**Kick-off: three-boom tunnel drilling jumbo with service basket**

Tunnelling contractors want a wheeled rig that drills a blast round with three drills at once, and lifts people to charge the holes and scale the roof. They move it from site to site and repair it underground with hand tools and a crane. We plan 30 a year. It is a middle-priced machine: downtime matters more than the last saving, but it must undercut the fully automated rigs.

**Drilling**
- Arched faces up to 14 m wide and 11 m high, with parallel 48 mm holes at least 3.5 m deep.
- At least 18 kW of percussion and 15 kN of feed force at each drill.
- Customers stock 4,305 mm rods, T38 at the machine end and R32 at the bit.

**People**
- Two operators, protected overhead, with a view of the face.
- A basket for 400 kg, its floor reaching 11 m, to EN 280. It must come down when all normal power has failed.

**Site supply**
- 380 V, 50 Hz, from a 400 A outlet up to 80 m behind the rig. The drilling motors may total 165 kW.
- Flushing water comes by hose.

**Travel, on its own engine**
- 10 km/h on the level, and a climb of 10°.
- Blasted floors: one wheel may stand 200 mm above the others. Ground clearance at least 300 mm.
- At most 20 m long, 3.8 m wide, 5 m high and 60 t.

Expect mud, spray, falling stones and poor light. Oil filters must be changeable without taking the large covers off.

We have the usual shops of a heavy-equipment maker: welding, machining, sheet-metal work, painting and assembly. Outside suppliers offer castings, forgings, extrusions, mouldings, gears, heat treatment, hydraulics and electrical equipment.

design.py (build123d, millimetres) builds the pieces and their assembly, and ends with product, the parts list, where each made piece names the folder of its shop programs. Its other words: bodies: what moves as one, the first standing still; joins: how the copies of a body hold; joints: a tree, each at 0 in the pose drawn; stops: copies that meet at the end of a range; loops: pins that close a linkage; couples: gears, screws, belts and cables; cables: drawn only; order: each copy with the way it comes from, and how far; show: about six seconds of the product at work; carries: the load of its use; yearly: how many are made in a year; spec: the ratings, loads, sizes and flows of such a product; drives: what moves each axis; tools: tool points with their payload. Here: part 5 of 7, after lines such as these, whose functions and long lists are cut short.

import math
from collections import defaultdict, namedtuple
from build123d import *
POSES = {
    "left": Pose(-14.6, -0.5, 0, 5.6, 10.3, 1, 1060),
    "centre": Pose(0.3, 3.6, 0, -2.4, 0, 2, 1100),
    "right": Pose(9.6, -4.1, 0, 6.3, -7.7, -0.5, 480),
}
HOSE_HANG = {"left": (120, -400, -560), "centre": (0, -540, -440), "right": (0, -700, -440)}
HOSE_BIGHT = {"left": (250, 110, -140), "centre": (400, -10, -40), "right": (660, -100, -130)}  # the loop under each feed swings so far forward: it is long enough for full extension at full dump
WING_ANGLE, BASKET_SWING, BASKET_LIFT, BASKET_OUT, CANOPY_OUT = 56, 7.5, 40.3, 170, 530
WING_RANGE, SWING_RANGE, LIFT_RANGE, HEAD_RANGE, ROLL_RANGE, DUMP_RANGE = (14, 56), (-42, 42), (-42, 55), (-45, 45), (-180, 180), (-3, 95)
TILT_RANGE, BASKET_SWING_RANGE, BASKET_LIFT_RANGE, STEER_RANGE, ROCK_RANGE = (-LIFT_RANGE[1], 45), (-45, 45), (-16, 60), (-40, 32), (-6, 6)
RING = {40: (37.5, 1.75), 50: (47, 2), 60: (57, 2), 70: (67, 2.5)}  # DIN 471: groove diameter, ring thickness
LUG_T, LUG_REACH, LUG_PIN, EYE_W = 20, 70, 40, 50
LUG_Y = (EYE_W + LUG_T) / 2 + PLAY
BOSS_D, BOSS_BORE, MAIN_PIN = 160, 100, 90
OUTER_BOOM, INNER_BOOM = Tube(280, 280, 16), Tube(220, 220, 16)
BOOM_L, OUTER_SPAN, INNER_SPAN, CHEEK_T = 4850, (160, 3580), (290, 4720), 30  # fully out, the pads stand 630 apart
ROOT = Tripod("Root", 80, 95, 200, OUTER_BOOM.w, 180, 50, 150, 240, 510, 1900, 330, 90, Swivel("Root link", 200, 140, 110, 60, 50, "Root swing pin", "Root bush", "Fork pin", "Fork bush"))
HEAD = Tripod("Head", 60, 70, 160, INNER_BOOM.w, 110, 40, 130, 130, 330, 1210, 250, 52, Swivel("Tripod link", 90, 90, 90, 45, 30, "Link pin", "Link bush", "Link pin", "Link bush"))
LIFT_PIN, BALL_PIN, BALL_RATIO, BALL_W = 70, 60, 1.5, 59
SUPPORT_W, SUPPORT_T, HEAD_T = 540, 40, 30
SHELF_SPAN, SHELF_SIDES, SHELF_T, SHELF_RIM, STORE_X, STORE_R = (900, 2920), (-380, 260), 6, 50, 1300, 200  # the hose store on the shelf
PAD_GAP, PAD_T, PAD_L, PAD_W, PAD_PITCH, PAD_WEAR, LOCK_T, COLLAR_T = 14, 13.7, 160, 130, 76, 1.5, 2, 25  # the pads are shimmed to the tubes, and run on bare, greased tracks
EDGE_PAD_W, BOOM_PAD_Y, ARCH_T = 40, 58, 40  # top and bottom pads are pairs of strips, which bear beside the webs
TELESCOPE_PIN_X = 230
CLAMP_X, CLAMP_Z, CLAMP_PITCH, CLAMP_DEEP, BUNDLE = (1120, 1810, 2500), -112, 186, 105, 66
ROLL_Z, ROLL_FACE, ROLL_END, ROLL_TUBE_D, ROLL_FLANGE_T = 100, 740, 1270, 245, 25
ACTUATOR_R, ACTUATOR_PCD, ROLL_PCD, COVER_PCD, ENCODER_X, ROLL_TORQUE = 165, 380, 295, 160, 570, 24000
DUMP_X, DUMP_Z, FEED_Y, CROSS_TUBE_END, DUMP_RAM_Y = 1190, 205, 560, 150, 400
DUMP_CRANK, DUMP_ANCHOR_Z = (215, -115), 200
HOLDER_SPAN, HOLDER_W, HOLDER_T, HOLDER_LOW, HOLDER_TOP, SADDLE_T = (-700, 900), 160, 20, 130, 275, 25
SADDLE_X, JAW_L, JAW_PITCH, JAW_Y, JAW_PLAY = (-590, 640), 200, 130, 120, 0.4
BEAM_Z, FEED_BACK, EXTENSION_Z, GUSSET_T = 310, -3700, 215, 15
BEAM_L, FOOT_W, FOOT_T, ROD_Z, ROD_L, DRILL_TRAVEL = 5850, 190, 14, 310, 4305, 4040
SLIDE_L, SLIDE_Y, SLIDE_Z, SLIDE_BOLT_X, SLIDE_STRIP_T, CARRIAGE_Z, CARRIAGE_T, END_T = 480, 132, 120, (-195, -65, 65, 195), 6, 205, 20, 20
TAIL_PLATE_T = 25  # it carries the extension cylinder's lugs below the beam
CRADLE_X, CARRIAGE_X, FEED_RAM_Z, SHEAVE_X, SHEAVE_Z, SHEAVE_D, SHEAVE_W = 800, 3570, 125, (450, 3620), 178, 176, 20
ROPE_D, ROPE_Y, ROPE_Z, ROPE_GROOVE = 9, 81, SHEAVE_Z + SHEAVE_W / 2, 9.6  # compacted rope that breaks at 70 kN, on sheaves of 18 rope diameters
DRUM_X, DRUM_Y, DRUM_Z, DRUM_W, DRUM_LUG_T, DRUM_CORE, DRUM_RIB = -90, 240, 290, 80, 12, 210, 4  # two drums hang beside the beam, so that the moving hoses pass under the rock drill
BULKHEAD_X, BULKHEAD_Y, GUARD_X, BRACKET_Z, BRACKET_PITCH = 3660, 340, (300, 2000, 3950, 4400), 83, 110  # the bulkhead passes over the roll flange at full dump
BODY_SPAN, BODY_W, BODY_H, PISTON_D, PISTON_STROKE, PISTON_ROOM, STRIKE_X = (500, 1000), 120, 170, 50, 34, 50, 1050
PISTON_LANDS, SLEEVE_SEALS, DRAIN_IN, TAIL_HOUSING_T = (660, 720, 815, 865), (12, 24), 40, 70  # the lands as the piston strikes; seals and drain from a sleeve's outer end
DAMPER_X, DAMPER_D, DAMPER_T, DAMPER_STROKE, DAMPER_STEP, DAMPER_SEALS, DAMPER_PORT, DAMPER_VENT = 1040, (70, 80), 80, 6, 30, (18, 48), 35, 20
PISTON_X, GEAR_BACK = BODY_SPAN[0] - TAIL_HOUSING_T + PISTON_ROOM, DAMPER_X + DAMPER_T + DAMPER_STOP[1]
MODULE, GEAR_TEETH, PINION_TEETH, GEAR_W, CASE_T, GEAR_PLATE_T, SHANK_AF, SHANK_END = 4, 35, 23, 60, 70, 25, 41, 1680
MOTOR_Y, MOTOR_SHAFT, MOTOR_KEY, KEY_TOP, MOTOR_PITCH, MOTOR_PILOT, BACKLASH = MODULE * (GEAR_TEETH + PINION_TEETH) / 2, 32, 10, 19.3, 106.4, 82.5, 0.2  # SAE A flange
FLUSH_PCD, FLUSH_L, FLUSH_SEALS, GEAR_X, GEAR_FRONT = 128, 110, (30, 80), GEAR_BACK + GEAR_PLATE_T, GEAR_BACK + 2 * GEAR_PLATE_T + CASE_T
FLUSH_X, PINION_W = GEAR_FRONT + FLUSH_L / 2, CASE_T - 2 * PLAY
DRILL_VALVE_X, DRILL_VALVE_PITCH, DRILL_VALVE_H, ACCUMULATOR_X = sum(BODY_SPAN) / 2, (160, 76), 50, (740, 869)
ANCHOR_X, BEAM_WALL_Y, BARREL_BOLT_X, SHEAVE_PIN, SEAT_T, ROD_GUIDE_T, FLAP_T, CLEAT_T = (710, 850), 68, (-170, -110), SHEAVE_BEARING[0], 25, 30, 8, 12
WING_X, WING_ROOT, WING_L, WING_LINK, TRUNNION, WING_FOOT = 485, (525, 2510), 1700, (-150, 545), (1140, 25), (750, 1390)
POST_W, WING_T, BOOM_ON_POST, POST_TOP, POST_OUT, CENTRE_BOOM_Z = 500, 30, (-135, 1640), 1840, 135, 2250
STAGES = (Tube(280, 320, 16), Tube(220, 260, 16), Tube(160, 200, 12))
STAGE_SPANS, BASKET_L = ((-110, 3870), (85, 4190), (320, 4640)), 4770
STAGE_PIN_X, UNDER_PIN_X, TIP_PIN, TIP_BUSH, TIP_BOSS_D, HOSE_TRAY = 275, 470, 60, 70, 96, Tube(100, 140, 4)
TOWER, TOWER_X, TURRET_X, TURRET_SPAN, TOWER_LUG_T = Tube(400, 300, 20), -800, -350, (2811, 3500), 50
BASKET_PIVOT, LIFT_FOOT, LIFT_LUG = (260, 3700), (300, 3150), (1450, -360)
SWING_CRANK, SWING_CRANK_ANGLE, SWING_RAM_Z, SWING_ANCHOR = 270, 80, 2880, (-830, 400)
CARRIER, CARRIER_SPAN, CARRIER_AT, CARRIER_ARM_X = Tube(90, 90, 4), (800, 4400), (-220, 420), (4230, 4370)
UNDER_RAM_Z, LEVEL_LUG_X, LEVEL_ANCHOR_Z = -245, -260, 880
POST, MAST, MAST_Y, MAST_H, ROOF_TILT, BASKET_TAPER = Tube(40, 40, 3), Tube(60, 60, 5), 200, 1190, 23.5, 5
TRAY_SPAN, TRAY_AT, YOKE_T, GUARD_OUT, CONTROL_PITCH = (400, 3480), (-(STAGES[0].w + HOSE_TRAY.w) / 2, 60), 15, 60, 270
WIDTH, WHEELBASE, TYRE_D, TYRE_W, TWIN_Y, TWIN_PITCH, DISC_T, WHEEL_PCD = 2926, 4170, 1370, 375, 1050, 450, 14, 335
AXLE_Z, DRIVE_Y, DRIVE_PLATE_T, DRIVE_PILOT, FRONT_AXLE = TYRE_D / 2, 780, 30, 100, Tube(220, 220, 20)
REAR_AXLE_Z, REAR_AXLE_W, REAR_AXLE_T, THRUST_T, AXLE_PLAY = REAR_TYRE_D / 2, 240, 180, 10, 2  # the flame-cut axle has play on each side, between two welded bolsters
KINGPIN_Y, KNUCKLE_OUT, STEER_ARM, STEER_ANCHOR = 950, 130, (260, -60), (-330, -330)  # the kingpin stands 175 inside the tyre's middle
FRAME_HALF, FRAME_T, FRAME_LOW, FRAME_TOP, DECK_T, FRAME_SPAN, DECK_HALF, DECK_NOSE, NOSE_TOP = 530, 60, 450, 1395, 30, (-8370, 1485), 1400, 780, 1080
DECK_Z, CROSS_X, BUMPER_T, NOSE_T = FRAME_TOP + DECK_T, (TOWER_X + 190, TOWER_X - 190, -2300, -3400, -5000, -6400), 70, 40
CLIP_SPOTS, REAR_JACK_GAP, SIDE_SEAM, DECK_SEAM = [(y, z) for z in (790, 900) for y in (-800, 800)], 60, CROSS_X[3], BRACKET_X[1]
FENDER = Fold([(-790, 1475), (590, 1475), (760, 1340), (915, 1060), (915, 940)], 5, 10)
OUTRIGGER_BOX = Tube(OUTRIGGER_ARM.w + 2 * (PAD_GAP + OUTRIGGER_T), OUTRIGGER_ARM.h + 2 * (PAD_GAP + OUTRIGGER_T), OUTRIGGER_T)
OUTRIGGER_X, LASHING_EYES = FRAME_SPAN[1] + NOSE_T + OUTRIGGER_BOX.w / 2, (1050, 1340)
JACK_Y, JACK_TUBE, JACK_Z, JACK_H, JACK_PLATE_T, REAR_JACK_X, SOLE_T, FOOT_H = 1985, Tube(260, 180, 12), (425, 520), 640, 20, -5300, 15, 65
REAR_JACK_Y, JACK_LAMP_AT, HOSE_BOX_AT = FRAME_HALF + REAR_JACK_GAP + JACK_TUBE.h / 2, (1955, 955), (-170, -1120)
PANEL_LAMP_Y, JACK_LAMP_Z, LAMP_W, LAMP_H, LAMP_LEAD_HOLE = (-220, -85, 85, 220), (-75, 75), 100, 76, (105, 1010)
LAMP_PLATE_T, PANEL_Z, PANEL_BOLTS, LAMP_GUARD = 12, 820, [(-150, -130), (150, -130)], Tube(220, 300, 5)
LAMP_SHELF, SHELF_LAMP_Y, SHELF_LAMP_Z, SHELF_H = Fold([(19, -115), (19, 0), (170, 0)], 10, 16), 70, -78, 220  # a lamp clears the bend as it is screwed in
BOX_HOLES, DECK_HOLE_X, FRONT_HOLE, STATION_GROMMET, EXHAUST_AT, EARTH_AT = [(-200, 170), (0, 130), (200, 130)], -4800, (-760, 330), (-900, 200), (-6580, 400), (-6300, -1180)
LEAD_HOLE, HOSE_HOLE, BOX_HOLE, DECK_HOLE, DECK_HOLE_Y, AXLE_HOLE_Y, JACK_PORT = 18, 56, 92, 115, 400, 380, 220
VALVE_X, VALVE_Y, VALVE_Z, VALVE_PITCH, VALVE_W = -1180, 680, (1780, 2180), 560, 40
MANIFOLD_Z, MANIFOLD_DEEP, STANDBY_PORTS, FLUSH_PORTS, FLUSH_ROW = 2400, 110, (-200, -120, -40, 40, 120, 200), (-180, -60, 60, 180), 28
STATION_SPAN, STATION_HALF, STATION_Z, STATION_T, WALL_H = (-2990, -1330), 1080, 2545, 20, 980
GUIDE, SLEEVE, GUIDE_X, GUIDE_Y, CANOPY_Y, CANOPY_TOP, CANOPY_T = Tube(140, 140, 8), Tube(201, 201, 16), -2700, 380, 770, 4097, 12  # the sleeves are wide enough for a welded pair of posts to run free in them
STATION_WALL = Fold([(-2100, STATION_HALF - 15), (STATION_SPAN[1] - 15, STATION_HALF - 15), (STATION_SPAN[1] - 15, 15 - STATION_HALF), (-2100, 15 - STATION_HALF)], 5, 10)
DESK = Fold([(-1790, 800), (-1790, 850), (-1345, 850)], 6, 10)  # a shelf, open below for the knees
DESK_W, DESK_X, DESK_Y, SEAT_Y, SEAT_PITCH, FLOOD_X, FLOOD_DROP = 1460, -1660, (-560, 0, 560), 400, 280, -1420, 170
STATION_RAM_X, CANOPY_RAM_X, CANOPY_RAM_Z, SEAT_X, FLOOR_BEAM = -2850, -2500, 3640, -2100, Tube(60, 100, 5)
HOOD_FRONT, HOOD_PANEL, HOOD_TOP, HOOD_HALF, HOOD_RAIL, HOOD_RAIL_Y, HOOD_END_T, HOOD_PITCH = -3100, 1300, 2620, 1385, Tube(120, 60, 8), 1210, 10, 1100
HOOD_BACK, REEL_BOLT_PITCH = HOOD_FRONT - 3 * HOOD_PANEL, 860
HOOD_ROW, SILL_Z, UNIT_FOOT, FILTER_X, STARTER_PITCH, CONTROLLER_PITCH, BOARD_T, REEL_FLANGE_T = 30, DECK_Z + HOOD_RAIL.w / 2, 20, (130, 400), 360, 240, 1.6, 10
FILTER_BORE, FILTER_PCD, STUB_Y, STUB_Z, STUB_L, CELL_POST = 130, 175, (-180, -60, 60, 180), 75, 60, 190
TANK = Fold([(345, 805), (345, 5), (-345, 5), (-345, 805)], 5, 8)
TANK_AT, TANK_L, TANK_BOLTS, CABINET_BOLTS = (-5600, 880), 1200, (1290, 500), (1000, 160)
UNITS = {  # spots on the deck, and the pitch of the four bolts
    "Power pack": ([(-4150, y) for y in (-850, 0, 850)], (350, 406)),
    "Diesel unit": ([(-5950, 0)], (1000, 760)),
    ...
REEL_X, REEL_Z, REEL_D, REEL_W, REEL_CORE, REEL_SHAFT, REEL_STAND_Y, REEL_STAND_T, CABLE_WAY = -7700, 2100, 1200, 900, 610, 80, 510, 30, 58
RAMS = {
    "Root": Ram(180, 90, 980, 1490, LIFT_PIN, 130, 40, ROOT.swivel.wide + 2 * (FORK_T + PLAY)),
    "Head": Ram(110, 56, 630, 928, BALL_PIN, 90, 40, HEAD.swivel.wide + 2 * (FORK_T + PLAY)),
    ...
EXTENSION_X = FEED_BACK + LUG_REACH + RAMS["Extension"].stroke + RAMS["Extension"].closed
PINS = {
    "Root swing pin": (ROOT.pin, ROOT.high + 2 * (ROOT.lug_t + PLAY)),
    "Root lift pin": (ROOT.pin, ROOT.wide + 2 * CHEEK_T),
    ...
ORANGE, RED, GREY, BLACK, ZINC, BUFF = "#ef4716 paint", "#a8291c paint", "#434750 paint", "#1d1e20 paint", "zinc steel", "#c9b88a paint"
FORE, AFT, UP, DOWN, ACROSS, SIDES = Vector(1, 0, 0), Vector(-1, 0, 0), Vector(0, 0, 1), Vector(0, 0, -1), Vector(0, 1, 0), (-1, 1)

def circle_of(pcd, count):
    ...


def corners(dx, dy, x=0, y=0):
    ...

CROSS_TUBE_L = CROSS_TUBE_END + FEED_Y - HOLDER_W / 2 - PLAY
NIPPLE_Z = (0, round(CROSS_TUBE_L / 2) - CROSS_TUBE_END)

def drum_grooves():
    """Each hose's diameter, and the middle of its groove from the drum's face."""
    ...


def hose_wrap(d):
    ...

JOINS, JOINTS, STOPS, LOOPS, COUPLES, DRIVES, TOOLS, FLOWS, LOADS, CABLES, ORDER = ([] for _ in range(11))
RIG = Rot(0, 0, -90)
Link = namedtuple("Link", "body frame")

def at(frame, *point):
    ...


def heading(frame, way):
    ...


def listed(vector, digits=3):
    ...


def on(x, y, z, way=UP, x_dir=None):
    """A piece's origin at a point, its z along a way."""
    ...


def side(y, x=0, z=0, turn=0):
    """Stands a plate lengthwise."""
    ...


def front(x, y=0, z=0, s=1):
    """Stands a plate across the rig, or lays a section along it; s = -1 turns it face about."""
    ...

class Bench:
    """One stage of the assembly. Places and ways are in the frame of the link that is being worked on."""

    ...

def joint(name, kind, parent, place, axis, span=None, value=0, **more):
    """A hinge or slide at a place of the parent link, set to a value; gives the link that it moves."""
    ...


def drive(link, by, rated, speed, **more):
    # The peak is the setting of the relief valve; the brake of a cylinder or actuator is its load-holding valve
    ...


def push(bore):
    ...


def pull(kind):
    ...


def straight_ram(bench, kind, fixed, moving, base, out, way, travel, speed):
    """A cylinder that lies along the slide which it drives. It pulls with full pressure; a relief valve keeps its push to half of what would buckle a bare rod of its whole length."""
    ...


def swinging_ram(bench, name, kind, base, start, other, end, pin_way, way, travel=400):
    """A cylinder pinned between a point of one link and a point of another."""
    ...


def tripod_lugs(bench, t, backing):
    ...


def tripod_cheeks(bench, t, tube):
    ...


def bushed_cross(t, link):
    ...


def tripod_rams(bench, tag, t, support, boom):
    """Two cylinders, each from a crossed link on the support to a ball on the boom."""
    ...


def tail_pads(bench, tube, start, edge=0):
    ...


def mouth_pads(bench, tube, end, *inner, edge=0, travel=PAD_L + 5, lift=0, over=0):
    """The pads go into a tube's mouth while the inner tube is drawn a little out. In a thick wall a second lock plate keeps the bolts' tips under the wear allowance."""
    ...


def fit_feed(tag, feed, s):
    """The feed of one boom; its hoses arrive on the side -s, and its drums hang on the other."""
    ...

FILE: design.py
def fit_holder(tag, holder, s):
    bench, nose = Bench(f"{tag} holder", holder), HOLDER_SPAN[1]
    walls = bench.put("Holder side", *(side(k * (HOLDER_W - HOLDER_T) / 2) for k in SIDES), weld=bench.put("Holder floor", Pos(0, 0, HOLDER_LOW + 6)))
    bench.put("Holder web", front(94), way=FORE, weld=walls)
    bracket = bench.put("Holder front", front(nose + HOLDER_T / 2, s=s), way=FORE, weld=walls)
    bench.put("Holder rib", *(Pos(nose + HOLDER_T, -s * 145, z) for z in (DUMP_ANCHOR_Z, HOLDER_TOP - 15)), way=FORE, weld=bracket)
    bench.put("Holder tie", on(nose + HOLDER_T, 0, HOLDER_LOW + 20, UP * s), way=FORE, weld=bracket)
    bench.put("Ram lug", *(side(s * (DUMP_RAM_Y - FEED_Y) + k * LUG_Y, nose - LUG_REACH, DUMP_ANCHOR_Z, 180) for k in SIDES), weld=bracket)
    near, far = walls[::s]
    bench.put("Holder gusset", on(nose, 0, HOLDER_TOP - GUSSET_T / 2, UP * s), weld=[near, *bracket])
    bench.put("Holder loop", front(nose - 120, s * HOLDER_W / 2, DUMP_ANCHOR_Z, s), way=ACROSS * s, weld=[far])
    bench.put("Holder saddle", *(Pos(x, 0, HOLDER_TOP + SADDLE_T / 2) for x in SADDLE_X), weld=walls)
    return bench


def fit_roll_arm(tag, roll, s):
    bench, r = Bench(f"{tag} roll arm", roll), ROLL_TUBE_D / 2
    tube = bench.put("Roll tube", front(0), way=FORE, weld=bench.put("Roll flange", front(ROLL_FACE + ROLL_FLANGE_T / 2)))
    end = bench.put("Roll end plate", front(ROLL_END + END_T / 2), way=FORE, weld=tube)
    cradles = bench.put("Tube cradle", *(side(k * (r + 10), DUMP_X) for k in SIDES), weld=tube + end)
    middle = on(DUMP_X, s * (CROSS_TUBE_L / 2 - CROSS_TUBE_END), DUMP_Z, ACROSS * -s)
    cross_tube = bench.put("Cross tube", middle, weld=cradles)
    turn = math.degrees(math.atan2(*DUMP_CRANK[::-1]))
    bench.put("Dump crank", *(side(s * DUMP_RAM_Y + k * LUG_Y, DUMP_X, DUMP_Z, turn) for k in SIDES), way=ACROSS * s, weld=cross_tube)
    bench.bushes("Main bush", middle, CROSS_TUBE_L, cross_tube)
    bench.put("Grease nipple", *(middle * front(BOSS_D / 2, 0, z) for z in NIPPLE_Z), way=FORE, travel=40)
    face = front(ROLL_END + 2 * END_T)
    bench.put("Roll cover", face * Pos(0, 0, -END_T / 2), way=FORE)
    bench.screw("Bolt m10x35", face, *circle_of(COVER_PCD, 10))
    bench.put("Eye bolt", face * Rot(0, 0, 90), way=FORE)
    return bench

def fit_drill_boom(tag, support, s):
    """One boom with its feed, on a support whose frame lies at the swing pin; the feed lies on the side s."""
    pose, flip = POSES[tag], Rot(0, 180, 0)
    swing = joint(f"{tag} swing", "hinge", support, Pos(), UP, SWING_RANGE, pose.swing)
    boom = joint(f"{tag} lift", "hinge", swing, Pos(ROOT.offset, 0, 0), -ACROSS, LIFT_RANGE, pose.lift)
    inner = joint(f"{tag} telescope", "slide", boom, Pos(), FORE, (0, RAMS["Telescope"].stroke), pose.out)
    tilt = joint(f"{tag} head tilt", "hinge", inner, Pos(BOOM_L, 0, 0), -ACROSS, TILT_RANGE, pose.tilt)
    head = joint(f"{tag} head swing", "hinge", tilt, Pos(HEAD.offset, 0, 0), UP, HEAD_RANGE, pose.slew)
    roll = joint(f"{tag} roll", "hinge", head, Pos(0, 0, ROLL_Z), FORE, ROLL_RANGE, pose.roll)
    holder = joint(f"{tag} dump", "hinge", roll, Pos(DUMP_X, s * FEED_Y, DUMP_Z), -ACROSS, DUMP_RANGE)
    feed = joint(f"{tag} extension", "slide", holder, Pos(FEED_BACK, 0, BEAM_Z), FORE, (0, RAMS["Extension"].stroke), pose.extension)
    tip, head_back = Link(inner.body, inner.frame * Pos(BOOM_L, 0, 0) * flip), Link(head.body, head.frame * flip)

    slider = Bench(f"{tag} inner boom", inner)
    tube = slider.put("Inner boom", front(0))
    tripod_cheeks(slider.to(tip), HEAD, tube)
    slider.to(inner).put("Tail arch", *(front(INNER_SPAN[0] + PAD_L / 2) * Rot(0, 0, turn) for turn in (0, 180)), way=AFT, weld=tube)
    tail_pads(slider, INNER_BOOM, INNER_SPAN[0], BOOM_PAD_Y)
    straight_ram(slider, "Telescope", boom, inner, on(TELESCOPE_PIN_X, 0, 0, FORE, UP), pose.out, AFT, 3800, 150)
    slider.pin("Inner boom pin", side(0, TELESCOPE_PIN_X + RAMS["Telescope"].closed))

    bench = Bench(f"{tag} boom", boom)
    tube = bench.put("Outer boom", front(0))
    for back in (PAD_L, COLLAR_T / 2):
        bench.put("Boom collar", front(OUTER_SPAN[1] - back), way=FORE, weld=tube)
    tripod_cheeks(bench, ROOT, tube)
    clamps = [front(x, -s * OUTER_BOOM.w / 2, CLAMP_Z, -s) for x in CLAMP_X]
    bench.put("Clamp post", *clamps, way=ACROSS * -s, weld=tube)
    shelf = bench.put("Hose shelf", on(0, 0, (OUTER_BOOM.h + SHELF_T) / 2, DOWN * s), weld=tube)
    bench.put("Shelf rim", *(side(-s * (y - k * SHELF_T), sum(SHELF_SPAN) / 2 - 60, (OUTER_BOOM.h + SHELF_RIM) / 2 + SHELF_T) for k, y in zip(SIDES, SHELF_SIDES)), weld=shelf)
    bench.insert("Clamp bar", *(clamp * Pos(CLAMP_DEEP + 5, 0, 0) * Rot(0, 90, 0) for clamp in clamps), end=1)
    for clamp in clamps:
        bench.screw("Bolt m10x25", clamp * Pos(CLAMP_DEEP + 10, 0, 0) * Rot(0, 90, 0), (0, 20), (0, 20 + CLAMP_PITCH))
    bench.take(slider, FORE, OUTER_SPAN[1])
    bench.pin("Outer boom pin", side(0, TELESCOPE_PIN_X))
    mouth_pads(bench, OUTER_BOOM, OUTER_SPAN[1], inner, edge=BOOM_PAD_Y)

    rams = {}
    for t, backing, thick, plate_link, cross_link, boom_link in ((ROOT, "Support plate", SUPPORT_T, support, swing, boom), (HEAD, "Head plate", HEAD_T, head_back, Link(tilt.body, tilt.frame * Pos(HEAD.offset, 0, 0) * flip), tip)):
        bench.to(boom_link).take(bushed_cross(t, cross_link), AFT)
        bench.pin(f"{t.name} lift pin", side(0))
        bracket = Bench(f"{tag} {backing.lower()}", plate_link)
        tripod_lugs(bracket, t, bracket.put(backing, front(-t.back - thick / 2) * Rot(0, 0, 180 * (t is HEAD))))
        bench.to(plate_link).take(bracket, AFT)
        bench.pin(f"{t.name} swing pin", on(0, 0, 0, DOWN))
        bench.then(FORE * t.high, steps=1 if t.pin in RING else 2)
        rams[t] = tripod_rams(bench, tag, t, plate_link, boom_link)
    # Both cylinders of a tripod work both of its axes, together to lift and against each other to swing; each axis names one
    # Swing is rated at the ends of its range; lift and tilt with the boom level, where lever and load are both greatest
    for t, across, upright, force in ((ROOT, swing, boom, push(RAMS["Root"].bore)), (HEAD, head, tilt, pull("Head"))):
        drive(across, rams[t][0], 0.7 * (push(RAMS[t.name].bore) + pull(t.name)) * t.spread / 1000, 6, **{"with": upright.body})
        drive(upright, rams[t][1], 0.85 * 2 * force * t.drop / 1000, 6, **{"with": across.body})

    seat = front(HEAD.back + HEAD_T, 0, ROLL_Z)
    actuator = [bench.to(head).copy("Actuator housing", seat), bench.copy("Actuator shaft", front(ROLL_FACE), roll)]
    bench.step(actuator, FORE)
    bench.screw("Bolt m20x55", seat * Pos(0, 0, 30), *circle_of(ACTUATOR_PCD, 8))
    drive(roll, actuator, ROLL_TORQUE, 20)
    bench.to(roll).take(fit_roll_arm(tag, roll, s), FORE)
    bench.screw_round("Screw m16x55", front(ROLL_FACE + ROLL_FLANGE_T), 400, *circle_of(ROLL_PCD, 12))

    cradle_bench = fit_holder(tag, holder, s)
    anchor, crank_pin = (HOLDER_SPAN[1] - LUG_REACH, s * (DUMP_RAM_Y - FEED_Y), DUMP_ANCHOR_Z), (DUMP_X + DUMP_CRANK[0], s * DUMP_RAM_Y, DUMP_Z + DUMP_CRANK[1])
    ram = RAMS["Extension"]
    straight_ram(cradle_bench, "Extension", holder, feed, on(EXTENSION_X, 0, EXTENSION_Z, AFT, UP), ram.stroke - pose.extension, AFT, 1200, 150)
    cradle_bench.pin("Holder pin", on(EXTENSION_X, 0, EXTENSION_Z, ACROSS * -s))
    bench.to(holder).take(cradle_bench, ACROSS * s)
    bench.pin("Dump shaft", on(0, s * (HOLDER_W - PINS["Dump shaft"][1]) / 2, 0, ACROSS * -s))

    feed_bench, cradle, carriage = fit_feed(tag, feed, s)
    bench.to(holder).take(feed_bench, UP)
    for k in SIDES:
        bench.put("Beam jaw", *(on(x, 0, BEAM_Z, UP, FORE * k) for x in SADDLE_X), way=ACROSS * k, travel=40)
        bench.then(AFT * 330, ACROSS * (k * 140), DOWN * (k * s * 700))
    bench.screw_round("Screw m16x55", on(0, 0, HOLDER_TOP, DOWN, ACROSS), 300, *(spot for x in SADDLE_X for spot in corners(2 * JAW_Y, JAW_PITCH, 0, x)))
    bench.to(feed).pin("Lug pin", on(LUG_REACH, 0, EXTENSION_Z - BEAM_Z, ACROSS * -s))
    drive(holder, swinging_ram(bench.to(holder), f"{tag} dump ram", "Utility", holder, anchor, roll, crank_pin, ACROSS * -1, DOWN), pull("Utility") * 0.18, 8)  # on its lever with the feed level
    bench.pin("Lug pin", on(*anchor, ACROSS * s))
    bench.to(roll).pin("Lug pin", on(*crank_pin, ACROSS * s))
    boom_hoses(tag, s, support, boom, inner, head, roll, holder, feed, carriage, cradle)
    return bench


# ---------------------------------------------------------------- Hoses, ropes and cables

GROUND = Link("frame", RIG)
DECK, STATION = Link("frame", RIG * Pos(0, 0, DECK_Z)), Link("station lift", RIG)
WRAP, HOSE, DESK_LEAD_Z = "#3b3d42 rubber", "black rubber", STATION_Z + DESK.path[-1][1] + 50


def route(d, finish, *legs):
    """A hose or cable. Each leg is a link and points (x, y, z) of it; a point may end in the way that the hose runs there."""
    stations = [(link, at(link.frame, *point[:3]), point[3:]) for link, *points in legs for point in points]
    through = []
    for k, (link, spot, way) in enumerate(stations):
        runs = [(b[1] - a[1]).normalized() for a, b in zip(stations[max(k - 1, 0):k + 1], stations[max(k, 1):k + 2])]
        run = heading(link.frame, way[0]) if way else sum(runs, Vector())
        through.append([link.body, listed(spot, 1), listed(run.normalized())])
    CABLES.append({"d": d, "finish": finish, "through": through})


def valve_port(s, level, section, row=1):
    return VALVE_X + 150, s * (VALVE_Y + VALVE_W * (section - 5)), VALVE_Z[level] + 50 * row, AFT


def manifold_port(s, y, z=0, way=AFT):
    return VALVE_X + MANIFOLD_DEEP, s * VALVE_Y + y, MANIFOLD_Z + z, way


def behind_tower(s, z):
    """From one valve panel to the other, toward the side s."""
    return [(VALVE_X + 110, k * s * 230, z, ACROSS * s) for k in SIDES]


def into_station(dy, dz):
    """The loop that hangs in front of the station, and its way through the wall."""
    wall, y, z = STATION_WALL.path[1][0], STATION_GROMMET[0] + dy, STATION_Z + STATION_GROMMET[1] + dz
    return (GROUND, (wall + 80, y + 3 * dz, VALVE_Z[0] + 200, UP)), (STATION, (wall + 80, y + dz, z - 90, UP), (wall, y, z, AFT))


def boom_hoses(tag, s, support, boom, inner, head, roll, holder, feed, carriage, cradle):
    nose, sling, inside = HOLDER_SPAN[1], (ROLL_END + 74, 0, -350), -s * (OUTER_BOOM.w / 2 + CLAMP_DEEP - BUNDLE / 2 - 2)
    (lean, droop, sag_z), bulkhead = HOSE_HANG[tag], DUMP_X + FEED_BACK + POSES[tag].extension + BULKHEAD_X
    bight = lambda x, y, z, *way: (*(Vector(x, y, z) + HOSE_BIGHT[tag]), *way)
    for k in (0, 1):
        z, y = CLAMP_Z + 20 + CLAMP_PITCH / 2 + (k - 0.5) * (BUNDLE + 4), s * (k - 0.5) * (BUNDLE + 4)
        middle, r, top = -s * sum(SHELF_SIDES) / 2, STORE_R + (1 - k) * (BUNDLE + 4), (OUTER_BOOM.h + BUNDLE) / 2 + SHELF_T + 1
        legs = [(feed, (BULKHEAD_X, -s * BULKHEAD_Y, BRACKET_Z - 10 + (k - 0.5) * (BUNDLE + 4), FORE), bight(BULKHEAD_X + 330 + 70 * k, -s * (BULKHEAD_Y + 35 + lean / 3 - 70 * k), -330, DOWN)),
                (roll, bight(430 + 0.9 * bulkhead + 60 * k, s * (195 - lean + 70 * k), -420 - lean), bight(50 + 0.9 * bulkhead, s * (75 + 70 * k), -650 - lean / 2 - 30 * k, AFT), (sling[0], y, sling[2], AFT)),
                (head, (650, y - s * 80, -330), (130, y - s * 190, -310 - lean, AFT)),
                (inner, (BOOM_L - 620, y - s * 240, sag_z, AFT), (BOOM_L - 1160, y - s * 270, -240), (BOOM_L - 1370, y - s * 270, 80)),
                (boom, *((x, middle - s * r, top, AFT) for x in (SHELF_SPAN[1] - 100, STORE_X)), (STORE_X - r, middle, top, ACROSS * s), *((x, middle + s * r, top, FORE) for x in (STORE_X, SHELF_SPAN[1] - 100)),
                 (SHELF_SPAN[1] + r - 60, s * 240, -20, DOWN), (SHELF_SPAN[1] + r - 60, 0, -230, ACROSS * -s)),
                (boom, *((x, inside, z, AFT) for x in (CLAMP_X[2] + 100, CLAMP_X[1], CLAMP_X[0] - 30)))]
        if tag == "centre":
            sag = [(1750, -480, 2120), (700, -980, 1640)] if k else [(1850, -370, 1950, DOWN), (2000, -380, 1400, DOWN), (1780, -420, 1230, AFT), (1500, -520, 1560), (950, -950, 1540), (300, -1290, 1600)]
            box = (HOSE_BOX_AT[0] - 200, HOSE_BOX_AT[1] + BOX_HOLES[k][0], FENDER.path[0][1] + FENDER.t + BOX_HOLES[k][1], AFT)
            legs.append((GROUND, *sag, box, valve_port(-1, 0, 9 - 3 * k, -1)))
        else:
            out = -s * (360 + 70 * k)
            legs += [(boom, (920, out, -130), (1120, out, -420, DOWN), (1150, out, -790, DOWN), (900, out, -1000, AFT), (650, out, -790, UP), (610, out, 0, UP)),
                     (support, (150, -s * (110 + 70 * k), 270, AFT), (-600, -s * (110 + 70 * k), 270, AFT), (-820, -s * (110 + 70 * k), 50, DOWN), (-820 - 70 * k, s * 130, -1500, DOWN)),
                     (GROUND, (100 - 70 * k, s * 1050, 3280), (50 - 70 * k, s * 680, 2700), (-400, s * (600 + 100 * k), VALVE_Z[1] + 50, AFT), valve_port(s, 1, 3 + 2 * k))]
        route(BUNDLE, WRAP, *legs)
    drill_hoses(s, feed, carriage, cradle)
    route(22, HOSE, (feed, (BULKHEAD_X, -s * (BULKHEAD_Y - 45), 65, AFT), *((x, -s * 165, 58, AFT) for x in GUARD_X[1::-1]), (0, -s * 105, 75, AFT)))
    route(8, HOSE, (feed, (BULKHEAD_X, -s * (BULKHEAD_Y - 45), 45, AFT), *((x, -s * 165, 40, AFT) for x in GUARD_X[1::-1]), (0, -s * 105, 55, AFT)))  # hole depth, from the feed cylinder's transducer
    route(40, WRAP, (holder, (300, -s * HOLDER_W / 2, 200, ACROSS * -s), (430, -s * 280, 120), (650, -s * 290, -150, DOWN)), (roll, (1760, s * (420 - lean), droop + 150, DOWN), (1560, s * (260 - lean), droop), (sling[0], 0, sling[2] - 52, AFT)),
          (head, (700, -s * 60, -420), (420, 0, ROLL_Z - ACTUATOR_R, UP)))
    noose = [(0, 90, DOWN), (76, 0, DOWN), (0, -80, -ACROSS), (-76, 0, UP), (0, 70, UP + ACROSS)]
    route(16, ZINC, (roll, (sling[0], 0, -30, DOWN), *((sling[0], y, sling[2] + z, way) for y, z, way in noose)))  # chain, slung round the hoses
    route(16, ZINC, (inner, (BOOM_L - HEAD.ball_x + 180, -s * 150, 60), (BOOM_L - 1160, -s * 270, -210)))  # chain that draws the hoses off the shelf
    route(8, HOSE, (head, (ENCODER_X, 0, ROLL_Z + ACTUATOR_R + 60, UP), (ENCODER_X, -s * 190, ROLL_Z + 190), (ENCODER_X, -s * 230, 0, DOWN), (ENCODER_X + 20, -s * 120, -300)))  # roll angle
    route(16, ZINC, (head, (HEAD.back + 15, -s * 235, 120, DOWN), (HEAD.back + 15, -s * 225, -280, DOWN)))  # chain
    route(18, HOSE, (holder, (850, s * HOLDER_W / 2, 200, ACROSS * s), (nose - 120, s * 125, 185, AFT), (550, s * 105, 110), (250, s * 105, 90), (60, s * HOLDER_W / 2, 110, ACROSS * -s)))
    for k in SIDES:
        route(18, HOSE, (boom, (ROOT.ball_x - 220, k * 205, -ROOT.ball_z - 155, DOWN), (ROOT.ball_x + 60, k * 90, -ROOT.ball_z - 190, FORE), (ROOT.ball_x + 420, k * 60, -OUTER_BOOM.h / 2, UP)))
        ball_x, top = BOOM_L - HEAD.ball_x, HEAD.ball_z + 90
        store = [(ball_x + 190, k * 135, top, AFT / 2 + UP), (ball_x, k * 165, top + 15, AFT), (ball_x - 70, k * 95, top + 15, ACROSS * -k), (ball_x, k * 25, top + 15, FORE)]  # a flat loop over the cylinder's eye gives the length for the head's tilt
        route(18, HOSE, (inner, *store, (BOOM_L - 500, k * 25, HEAD.ball_z + 40, FORE)), (head, (150, k * 25, HEAD.drop + 115, FORE), (420, k * 25, ROLL_Z + ACTUATOR_R + 55, DOWN)))


def drill_hoses(s, feed, carriage, cradle):
    """Six hoses from the bulkhead round the feed's tail and over the drums to the rock drill, the short ones on the drill, and the two ropes."""
    drum_x, valve, above, air = CARRIAGE_X + DRUM_X, ROD_Z + BODY_H / 2 + DRILL_VALVE_H, ROD_Z + 140, (GEAR_FRONT, MOTOR_Y, ROD_Z)
    for k in SIDES:
        ports = ([(DRILL_VALVE_X + 250, 14 * k * s, valve + 90, AFT), (DRILL_VALVE_X + 90, 14 * k * s, valve, DOWN)],
                 [(GEAR_BACK - 10, MOTOR_Y + 15 * k * s, ROD_Z + 170, AFT), (GEAR_BACK - 140, MOTOR_Y + 15 * k * s, ROD_Z + 50, DOWN)],
                 [(GEAR_FRONT + 55, MOTOR_Y, ROD_Z + 90, DOWN), (*air, AFT)] if k > 0 else [(FLUSH_X, 0, ROD_Z + 90, DOWN), (FLUSH_X, 0, ROD_Z + 42, DOWN)])
        for (d, middle), port, row in zip(drum_grooves(), ports, (2, 25, 42)):
            y, lane, wrap = DRUM_Y + k * middle, 220 + 14 * k, hose_wrap(d)
            route(d, HOSE, (feed, (BULKHEAD_X, -s * BULKHEAD_Y, 73 + k * 0.8 * middle, AFT), *((x, -s * lane, row, AFT) for x in (GUARD_X[1] + 300, GUARD_X[0], 0)),
                            (-TAIL_PLATE_T - (y + lane) / 2, s * (y - lane) / 2, row + 70, ACROSS * s), *((x, s * y, DRUM_Z - wrap, FORE) for x in (-TAIL_PLATE_T - END_T, END_T))),
                  (carriage, (drum_x, s * y, DRUM_Z - wrap, FORE), (drum_x + wrap, s * y, DRUM_Z, UP), (drum_x, s * y, DRUM_Z + wrap, AFT)), (cradle, (GEAR_FRONT + 150, s * y, above, AFT), *port))
    route(12, HOSE, (cradle, (BODY_SPAN[1] - 50, 0, valve, UP), (BODY_SPAN[1] + 15, 0, valve + 45, FORE), (DAMPER_X + DAMPER_PORT, 0, ROD_Z + BODY_H / 2, DOWN)))
    over = [(*air, FORE), (GEAR_FRONT + 40, MOTOR_Y - 30, ROD_Z + 70, UP), (GEAR_FRONT - 20, 0, ROD_Z + 120), (GEAR_BACK, -90, ROD_Z + 120, AFT)]
    tail = BODY_SPAN[0] - TAIL_HOUSING_T - GEAR_PLATE_T
    route(10, HOSE, (cradle, *over, (DAMPER_X, -105, ROD_Z + 50, DOWN), (BODY_SPAN[1] + DAMPER_VENT, -BODY_W / 2, ROD_Z, ACROSS)))
    route(14, HOSE, (cradle, *over, (tail, -80, ROD_Z + 100, AFT), (tail - 60, -40, ROD_Z + 50), (tail, 0, ROD_Z, FORE)))
    for x, end, anchor, way in zip(SHEAVE_X, (BEAM_L - 90, 90), ANCHOR_X, (AFT, FORE)):
        route(ROPE_D, "steel", (feed, (end, -ROPE_Y, ROPE_Z, way)), (carriage, (x, -ROPE_Y, ROPE_Z, way), (x + way.X * ROPE_Y, 0, ROPE_Z, ACROSS), (x, ROPE_Y, ROPE_Z, -way)),
              (cradle, (anchor + way.X * (SEAT_T / 2 + 50), ROPE_Y, ROPE_Z, -way)))


def wing_hoses(s, arm, support):
    on_arm, x, lamp_z = Link(arm.body, RIG), WING_X, POST_TOP - BOOM_ON_POST[1] + 12 + SHELF_H + SHELF_LAMP_Z
    route(32, HOSE, (on_arm, (x, s * 1160, 3160, ACROSS * s), (x, s * 1390, 3290), (x, s * 1470, 3520), (x, s * 1370, 3640), (x, s * 1237, 3590, ACROSS * -s)))
    route(20, HOSE, (on_arm, (x + 15, s * 1190, 3340, ACROSS * s), (x + 22, s * 1420, 3470), (x + 28, s * 1385, 3595), (x + 15, s * 1227, 3545, ACROSS * -s)))
    route(20, HOSE, (on_arm, (x - 60, s * 1122, 3060, DOWN + AFT), (x - 270, s * 1110, 2970, AFT), (x - 370, s * 760, 2620, DOWN)), (GROUND, (-400, s * 540, VALVE_Z[1] + 50, AFT), valve_port(s, 1, 1)))
    route(10, HOSE, (support, *((-240, k * (SHELF_LAMP_Y - LAMP_W / 2), lamp_z) for k in SIDES)))
    route(10, HOSE, (support, (-240, -s * (SHELF_LAMP_Y + 50), lamp_z, ACROSS * -s), (-240, -s * 270, 300), (-300, -s * 285, 100, DOWN), (-750, -s * 285, -200), (-750, s * 100, -1500, DOWN)),
          (GROUND, (160, s * 1050, 3280), (110, s * 760, 2700), valve_port(s, 1, 7)))


def basket_hoses(outer, inner, basket):
    """The bundle leaves the carrier's tail in a loop, which rolls along the back of the outer stage at half the basket's speed."""
    tip, raised = (Link(link.body, RIG) for link in (inner, outer))
    lying, bight = (100, (STAGES[0].h + BUNDLE) / 2 + 1), CARRIER_SPAN[0] + BASKET_OUT / 2 - 300
    route(BUNDLE, WRAP, (basket, (130, -MAST_Y - 30, 620, -ACROSS), (40, -470, 330, DOWN), (30, -420, -100)), (tip, (3640, 250, 6260), (3510, 350, 5800)),
          (tip, (3470, 540, 5340), (3410, 720, 5030, DOWN), (3300, 460, 4770, -ACROSS), (3180, 230, 5100, UP), (3150, 200, 5640)),
          (inner, (CARRIER_SPAN[1] - 420, -290, -130), (CARRIER_SPAN[1] + 80, -310, 40), (CARRIER_SPAN[1] + 260, -250, 250, UP), *((x, *CARRIER_AT, AFT) for x in (CARRIER_SPAN[1] + 50, CARRIER_SPAN[0] - 50))),
          (outer, (bight - STORE_R, -60, 310), (bight, *lying, FORE), (TRAY_SPAN[1] + 100, *lying, FORE), (TRAY_SPAN[1] + 290, -90, 230, -ACROSS), (TRAY_SPAN[1] + 60, *TRAY_AT, AFT), (TRAY_SPAN[0] - 60, *TRAY_AT, AFT)),
          (GROUND, (150, -330, 3520), (700, -260, 3480), (1000, -430, 2810), (900, -680, 2060), (720, -940, 1720), (300, -940, 1630), (HOSE_BOX_AT[0] - 200, HOSE_BOX_AT[1] + BOX_HOLES[2][0], 1610, AFT), valve_port(-1, 0, 3, -1)))
    for k in SIDES:
        lift_y = k * (STAGES[0].w / 2 + CHEEK_T + BALL_W + 45)
        route(18, HOSE, (outer, (LIFT_LUG[0] - 200, lift_y - k * 10, LIFT_LUG[1] - 15, ACROSS * k), (600, lift_y + k * 15, -150, AFT), (0, lift_y, 0, AFT)), (GROUND, (-560, k * 400, 3200, DOWN), (-700, k * 420, 2450, DOWN), valve_port(k, 1, 0)))
    route(18, HOSE, (outer, (UNDER_PIN_X + 160, 72, UNDER_RAM_Z, ACROSS), (560, 200, -60), (0, 250, 30, AFT)), (GROUND, (-600, 400, 3200, DOWN), (-740, 420, 2450, DOWN), valve_port(1, 1, 0, -1)))
    route(18, HOSE, (GROUND, (TURRET_X + SWING_ANCHOR[0] + 250, SWING_ANCHOR[1] - 40, SWING_RAM_Z - 55, DOWN), (-860, 450, 2400, DOWN), valve_port(1, 1, 1, -1)))
    route(12, HOSE, (basket, (125, -115, LEVEL_ANCHOR_Z - 40, -ACROSS), (165, -MAST_Y, 740), (130, -MAST_Y - 60, 630, DOWN)))
    route(56, WRAP, (raised, (2600, 160, 5800), (2740, -20, 5560), (2530, -100, 5330, AFT), (2120, -40, 5420), (1950, 60, 5500)))
    for k in (0, 1):
        route(16, HOSE, (basket, (125, -60 + 40 * k, LEVEL_ANCHOR_Z - 70, DOWN), (190, -150, 660 - 30 * k), (190, -380, 430), (40, -520 - 30 * k, 150, DOWN), (20, -400, -220)), (inner, (BASKET_L - 470, -STAGES[2].w / 2, 40 * k, ACROSS)))

def carrier_hoses():
    (diesel_x, _), (pump_x, pump_y), (air_x, air_y) = (UNITS[name][0][0] for name in ("Diesel unit", "Water pump", "Compressor"))
    stubs = [(TANK_AT[0] + TANK_L / 2 + TANK.t + STUB_L, TANK_AT[1] + y, SOLE_T + STUB_Z, FORE) for y in STUB_Y]
    trunk = lambda y, z: [(HOOD_FRONT - 60, y, z, FORE), (VALVE_X + 200, y, z, FORE), (VALVE_X + 380, 0.86 * y, z + 60)]
    for k, ((x, y), stub) in enumerate(zip(UNITS["Power pack"][0], stubs[1:])):
        s = 1 if y > 0 else -1  # the middle pack feeds the centre boom's bank, the lower one on the left
        route(60, HOSE, (DECK, stub, *[(-4790, y + 560, 90 + 70 * k, -ACROSS)] * (k < 2), (-4560, y + 330, 90, FORE), (x + 250, y + 330, 150, FORE), (x + 570, y + 110, 330, -ACROSS)))
        route(32, HOSE, (DECK, (x + 570, y, 480, UP), (x + 620, y + s * 180, 660), *[(-3400, -900, 600, -ACROSS)] * (k == 1), (-3420 + 120 * (k == 1), s * 1160, 520 - 110 * (k == 1)), *trunk(s * 1160, 330 - 50 * (k == 1))), (GROUND, valve_port(s, k != 1, 9 - (k == 1))))
    route(60, HOSE, (DECK, stubs[0], (-4850, 520, 260, -ACROSS), (diesel_x + 900, 140, 480, -ACROSS)))
    # Return oil passes the water-cooled cooler and the filters
    for k, (s, x) in enumerate(zip(SIDES, FILTER_X)):
        back = [(*point[:3], *(-way for way in point[3:])) for point in trunk(s * 1240, 320)[::-1]]
        over = [(-3330, -1100, 760 + 60 * k, ACROSS), (-3330, 1000, 760, ACROSS)] * (s < 0)
        route(45, HOSE, (GROUND, (*valve_port(s, 1, 9, -1)[:3], FORE)), (DECK, *back, *over, (-3750, 1290, 560 - 60 * k, AFT), (-6300, 1290, 560 - 60 * k, AFT), (pump_x, pump_y + 110, 400 - 60 * k, -ACROSS)))
        route(45, HOSE, (DECK, (pump_x + 110, pump_y, 400 - 60 * k, FORE), (-6350 + 50 * k, pump_y + 130 * k, 700, UP), (-6150, pump_y + 160 * k, 900, FORE), (TANK_AT[0] + x - 70 * (1 - k), TANK_AT[1] + 70 * k, 895, -ACROSS if k else FORE)))
        route(45, HOSE, (GROUND, (VALVE_X + 55, s * (VALVE_Y + 25), VALVE_Z[0] + 130), (VALVE_X + 55, s * (VALVE_Y + 25), VALVE_Z[1] - 130)))
    # The diesel's pump and the emergency pump reach every bank through the check valves of the standby manifold
    (spare_x, spare_y), (pack_x, pack_y) = UNITS["Emergency pump"][0][0], UNITS["Power pack"][0][-1]
    riser = lambda y, out: (VALVE_X + out, y, MANIFOLD_Z - 200, UP)
    route(25, HOSE, (DECK, (diesel_x + 900, 0, 620, UP), (-4800, 420, 820, FORE), (-3600, 1080, 820), *trunk(1160, 230)), (GROUND, riser(930, 350), manifold_port(1, STANDBY_PORTS[4])))
    route(25, HOSE, (DECK, (pack_x + 620, pack_y + 110, 280, ACROSS), (-3450, 1050, 160), (spare_x - 60, spare_y, 80, FORE)))
    route(16, HOSE, (DECK, (spare_x, spare_y + 70, 80, ACROSS), (spare_x - 40, 1130, 190), *trunk(1160, 280)), (GROUND, riser(970, 320), manifold_port(1, STANDBY_PORTS[5])))
    for y, (s, level) in zip(STANDBY_PORTS, ((-1, 1), (-1, 0), (1, 0), (1, 1))):
        inlet, z = valve_port(s, level, 8), MANIFOLD_Z + 60 + 30 * level
        across = [(VALVE_X + 240, VALVE_Y + y - 110, z, -ACROSS), *behind_tower(s, z), (VALVE_X + 300, -VALVE_Y + 30, z, -ACROSS)] * (s < 0)
        route(25, HOSE, (GROUND, manifold_port(1, y, way=FORE), *across, (VALVE_X + 340 - 60 * level, inlet[1] - s * 20, inlet[2] + 100, DOWN), inlet))
    route(90, "steel", (DECK, (diesel_x - 380, 290, 800, AFT), (*EXHAUST_AT, 500, DOWN), (*EXHAUST_AT, -350, DOWN), (EXHAUST_AT[0] - 500, 300, -600, AFT)))  # exhaust
    # Water and air are switched for each drill in the flushing valves, and join its bundle in front of the valve panel
    route(50, HOSE, (DECK, (FRAME_SPAN[0], 1200, 110, FORE), (HOOD_BACK, 1200, 110, FORE), (pump_x - 160, pump_y + 70, 110, -ACROSS)))
    route(40, HOSE, (DECK, (pump_x + 230, pump_y, 110, FORE), (-6280, 1285, 200, FORE), (-3600, 1285, 200, FORE), *trunk(1240, 200)[:2]),
          (GROUND, (VALVE_X + 350, 1000, DECK_Z + 110, -ACROSS), *behind_tower(-1, DECK_Z + 110), (VALVE_X + 300, -750, DECK_Z + 110, -ACROSS), (VALVE_X + 440, -940, DECK_Z + 400, UP), riser(-940, 400), manifold_port(-1, FLUSH_PORTS[0], FLUSH_ROW)))
    route(25, HOSE, (DECK, (air_x + 280, air_y, 540, FORE), (-6290, air_y + 100, 800, UP), (-6100, -950, 960, FORE), (-4800, -1200, 960, FORE), *trunk(-1240, 260)), (GROUND, riser(-990, 330), manifold_port(-1, FLUSH_PORTS[0], -FLUSH_ROW)))
    for y, bundle in zip(FLUSH_PORTS[1:], (valve_port(-1, 0, 6, -1), valve_port(-1, 1, 3), valve_port(1, 1, 3))):
        for d, row in ((25, FLUSH_ROW), (14, -FLUSH_ROW)):
            out = VALVE_X + 240 + row
            across = [(out, y - VALVE_Y + 110, MANIFOLD_Z + row, ACROSS), *behind_tower(1, MANIFOLD_Z + row), (out, 480, MANIFOLD_Z + row - 40, ACROSS)] * (bundle[1] > 0)
            route(d, HOSE, (GROUND, manifold_port(-1, y, row, FORE), *across, (out, bundle[1], bundle[2] + BUNDLE / 2, DOWN), bundle))
    for s, tag in zip(SIDES, ("left", "right")):
        down = lambda k: [(*valve_port(s, 0, k)[:3], FORE), (FRONT_HOLE[0] - 40 + 26 * k, s * FRONT_HOLE[1], DECK_Z, DOWN)]
        aft = lambda k, x: [*down(k), (-900, s * 150, 1060 - 30 * k, AFT), (x, s * 150, 1060 - 30 * k, AFT)]
        fore = lambda k: [*down(k), (-650, s * 60, 1120 - 30 * k, FORE), (FRAME_SPAN[1] - 250, s * 105, 1100 - 30 * k, FORE), (FRAME_SPAN[1] + 70, s * LAMP_LEAD_HOLE[0], LAMP_LEAD_HOLE[1] + 75 - 30 * k, FORE)]
        travel = lambda k: [(diesel_x + 1000, s * 60, DECK_Z + 500 - 50 * k, FORE), (DECK_HOLE_X + 20 - 40 * k, s * DECK_HOLE_Y, DECK_Z, DOWN)]
        route(32, HOSE, (GROUND, *travel(0), (-4350, s * 100, 1100, FORE), (-1300, s * 100, 920, FORE), (-450, s * 100, 920, FORE), (0, s * AXLE_HOLE_Y, AXLE_Z + FRONT_AXLE.h / 2, DOWN), (0, s * DRIVE_Y, AXLE_Z, ACROSS * s)))
        route(32, HOSE, (GROUND, *travel(1), (-4620, s * 330, REAR_AXLE_Z + 60), (-4560, s * 560, REAR_AXLE_Z, ACROSS * s)),
              (Link("steering" if s > 0 else "left knuckle", RIG * Pos(-WHEELBASE, s * KINGPIN_Y, REAR_AXLE_Z)), (-245, 0, 0, ACROSS * s), (-235, s * (KNUCKLE_OUT + 40), 0), (-140, s * (KNUCKLE_OUT + 75), 0, FORE)))
        jack_top = JACK_PLATE_T + JACK_H
        route(20, HOSE, (GROUND, *aft(0, -3700), (-3860, s * 470, 730, ACROSS * s), (-3950, s * 555, 900, UP), (-4150, s * 555, 1150, AFT), (REAR_JACK_X + 200, s * 600, 1300, AFT), (REAR_JACK_X, s * REAR_JACK_Y, JACK_Z[1] + jack_top, DOWN), (REAR_JACK_X, s * REAR_JACK_Y, JACK_Z[1] + jack_top - 85, DOWN)))
        route(20, HOSE, (GROUND, *fore(2), (OUTRIGGER_X, s * 150, 940), (OUTRIGGER_X, s * 262, 890, ACROSS * s)))
        route(20, HOSE, (GROUND, *fore(3), (OUTRIGGER_X - 60, s * 400, 900, ACROSS * s)), (Link(f"{tag} outrigger", RIG), (OUTRIGGER_X - 60, s * 800, 840), (OUTRIGGER_X - 30, s * 1750, 700), (OUTRIGGER_X, s * (JACK_Y - 70), JACK_Z[0] + JACK_PLATE_T + JACK_PORT, ACROSS * s)))
        if s > 0:
            route(20, HOSE, (GROUND, *aft(1, -4370)), (Link("rear axle", RIG * Pos(-WHEELBASE, 0, REAR_AXLE_Z)), (STEER_ANCHOR[0] + 15, STEER_ANCHOR[1] + 250, 185, DOWN)))
        else:
            route(20, HOSE, (GROUND, *aft(1, -4400), (DECK_HOLE_X, 360, FRAME_TOP, UP)), (DECK, (-5100, 470, 60, AFT), (-6350, 490, 60, AFT), (-6900, 620, 250), (HOOD_BACK, 1160, 250, AFT)), (GROUND, (REEL_X, REEL_STAND_Y + 180, REEL_Z - 52, UP)))
    for k, (x, z) in enumerate(((STATION_RAM_X, STATION_Z + 150), (CANOPY_RAM_X, STATION_Z + 350))):
        route(16, HOSE, (GROUND, (VALVE_X, -VALVE_Y + 50 * k, VALVE_Z[0], AFT)), *into_station(9, 18 * k - 9), (STATION, (-1900, -800, STATION_Z + 170, AFT), (-2400, -200, z), (x, -38, z, ACROSS)))
    for s in SIDES:
        for z in (WALL_H / 2, WALL_H - 20):
            route(16, ZINC, (STATION, *((x, s * STATION_WALL.path[0][1], STATION_Z + z) for x in (STATION_WALL.path[0][0], GUIDE_X))))  # chains across the entry


def lamp_leads():
    face = OUTRIGGER_X + OUTRIGGER_BOX.w / 2 + 27
    for s, tag in zip(SIDES, ("left", "right")):
        for k, z in enumerate(JACK_LAMP_Z):
            lamp_x, lamp_z = OUTRIGGER_X + JACK_TUBE.w / 2 + LAMP_PLATE_T + 24, JACK_LAMP_AT[1] + z
            route(14, HOSE, (Link(f"{tag} outrigger", RIG), (lamp_x, s * (JACK_LAMP_AT[0] - 50), lamp_z, ACROSS * -s), (lamp_x, s * 1800, lamp_z, ACROSS * -s)),
                  (GROUND, (face, s * 1500, 640 + 20 * k), (face, s * 1250, 480 + 16 * k, ACROSS * -s), (face, s * CLIP_SPOTS[1][0], CLIP_SPOTS[1][1] - 8 + 16 * k, ACROSS * -s), (face + 8, s * (PANEL_LAMP_Y[-1] + 50), PANEL_Z - 8 + 16 * k, ACROSS * -s)))
        route(10, HOSE, (STATION, (DESK_X - 40, s * (DESK_Y[-1] + 115), DESK_LEAD_Z, ACROSS * s), (DESK_X - 200, s * 900, STATION_Z + 700, DOWN), (DESK_X - 450, s * 810, STATION_Z + 60, AFT), (GUIDE_X + 400, s * 810, STATION_Z + 60, AFT), (GUIDE_X + 150, s * (CANOPY_Y + 80), CANOPY_RAM_Z, UP)),
              (Link("canopy lift", RIG * Pos(0, s * CANOPY_Y, CANOPY_TOP + CANOPY_OUT - CANOPY_T)), (GUIDE_X + 130, s * 25, -300, UP), (GUIDE_X + 400, s * 25, -40, FORE), (FLOOD_X - 200, s * 25, -40, FORE), (FLOOD_X, s * 90, -FLOOD_DROP, FORE)))
    for a, b in zip(PANEL_LAMP_Y, PANEL_LAMP_Y[1:]):
        route(10, HOSE, (GROUND, (face + 8, a + LAMP_W / 2, PANEL_Z), (face + 8, b - LAMP_W / 2, PANEL_Z)))
    route(14, HOSE, (GROUND, (face + 8, PANEL_LAMP_Y[2], PANEL_Z + LAMP_H / 2, UP), (face - 27, *LAMP_LEAD_HOLE, AFT), (FRAME_SPAN[1] - 100, LAMP_LEAD_HOLE[0] + 30, LAMP_LEAD_HOLE[1], AFT),
                     (-650, 120, 1010, AFT), (FRONT_HOLE[0], FRONT_HOLE[1] + 35, DECK_Z, UP), valve_port(1, 0, 3, -1)))
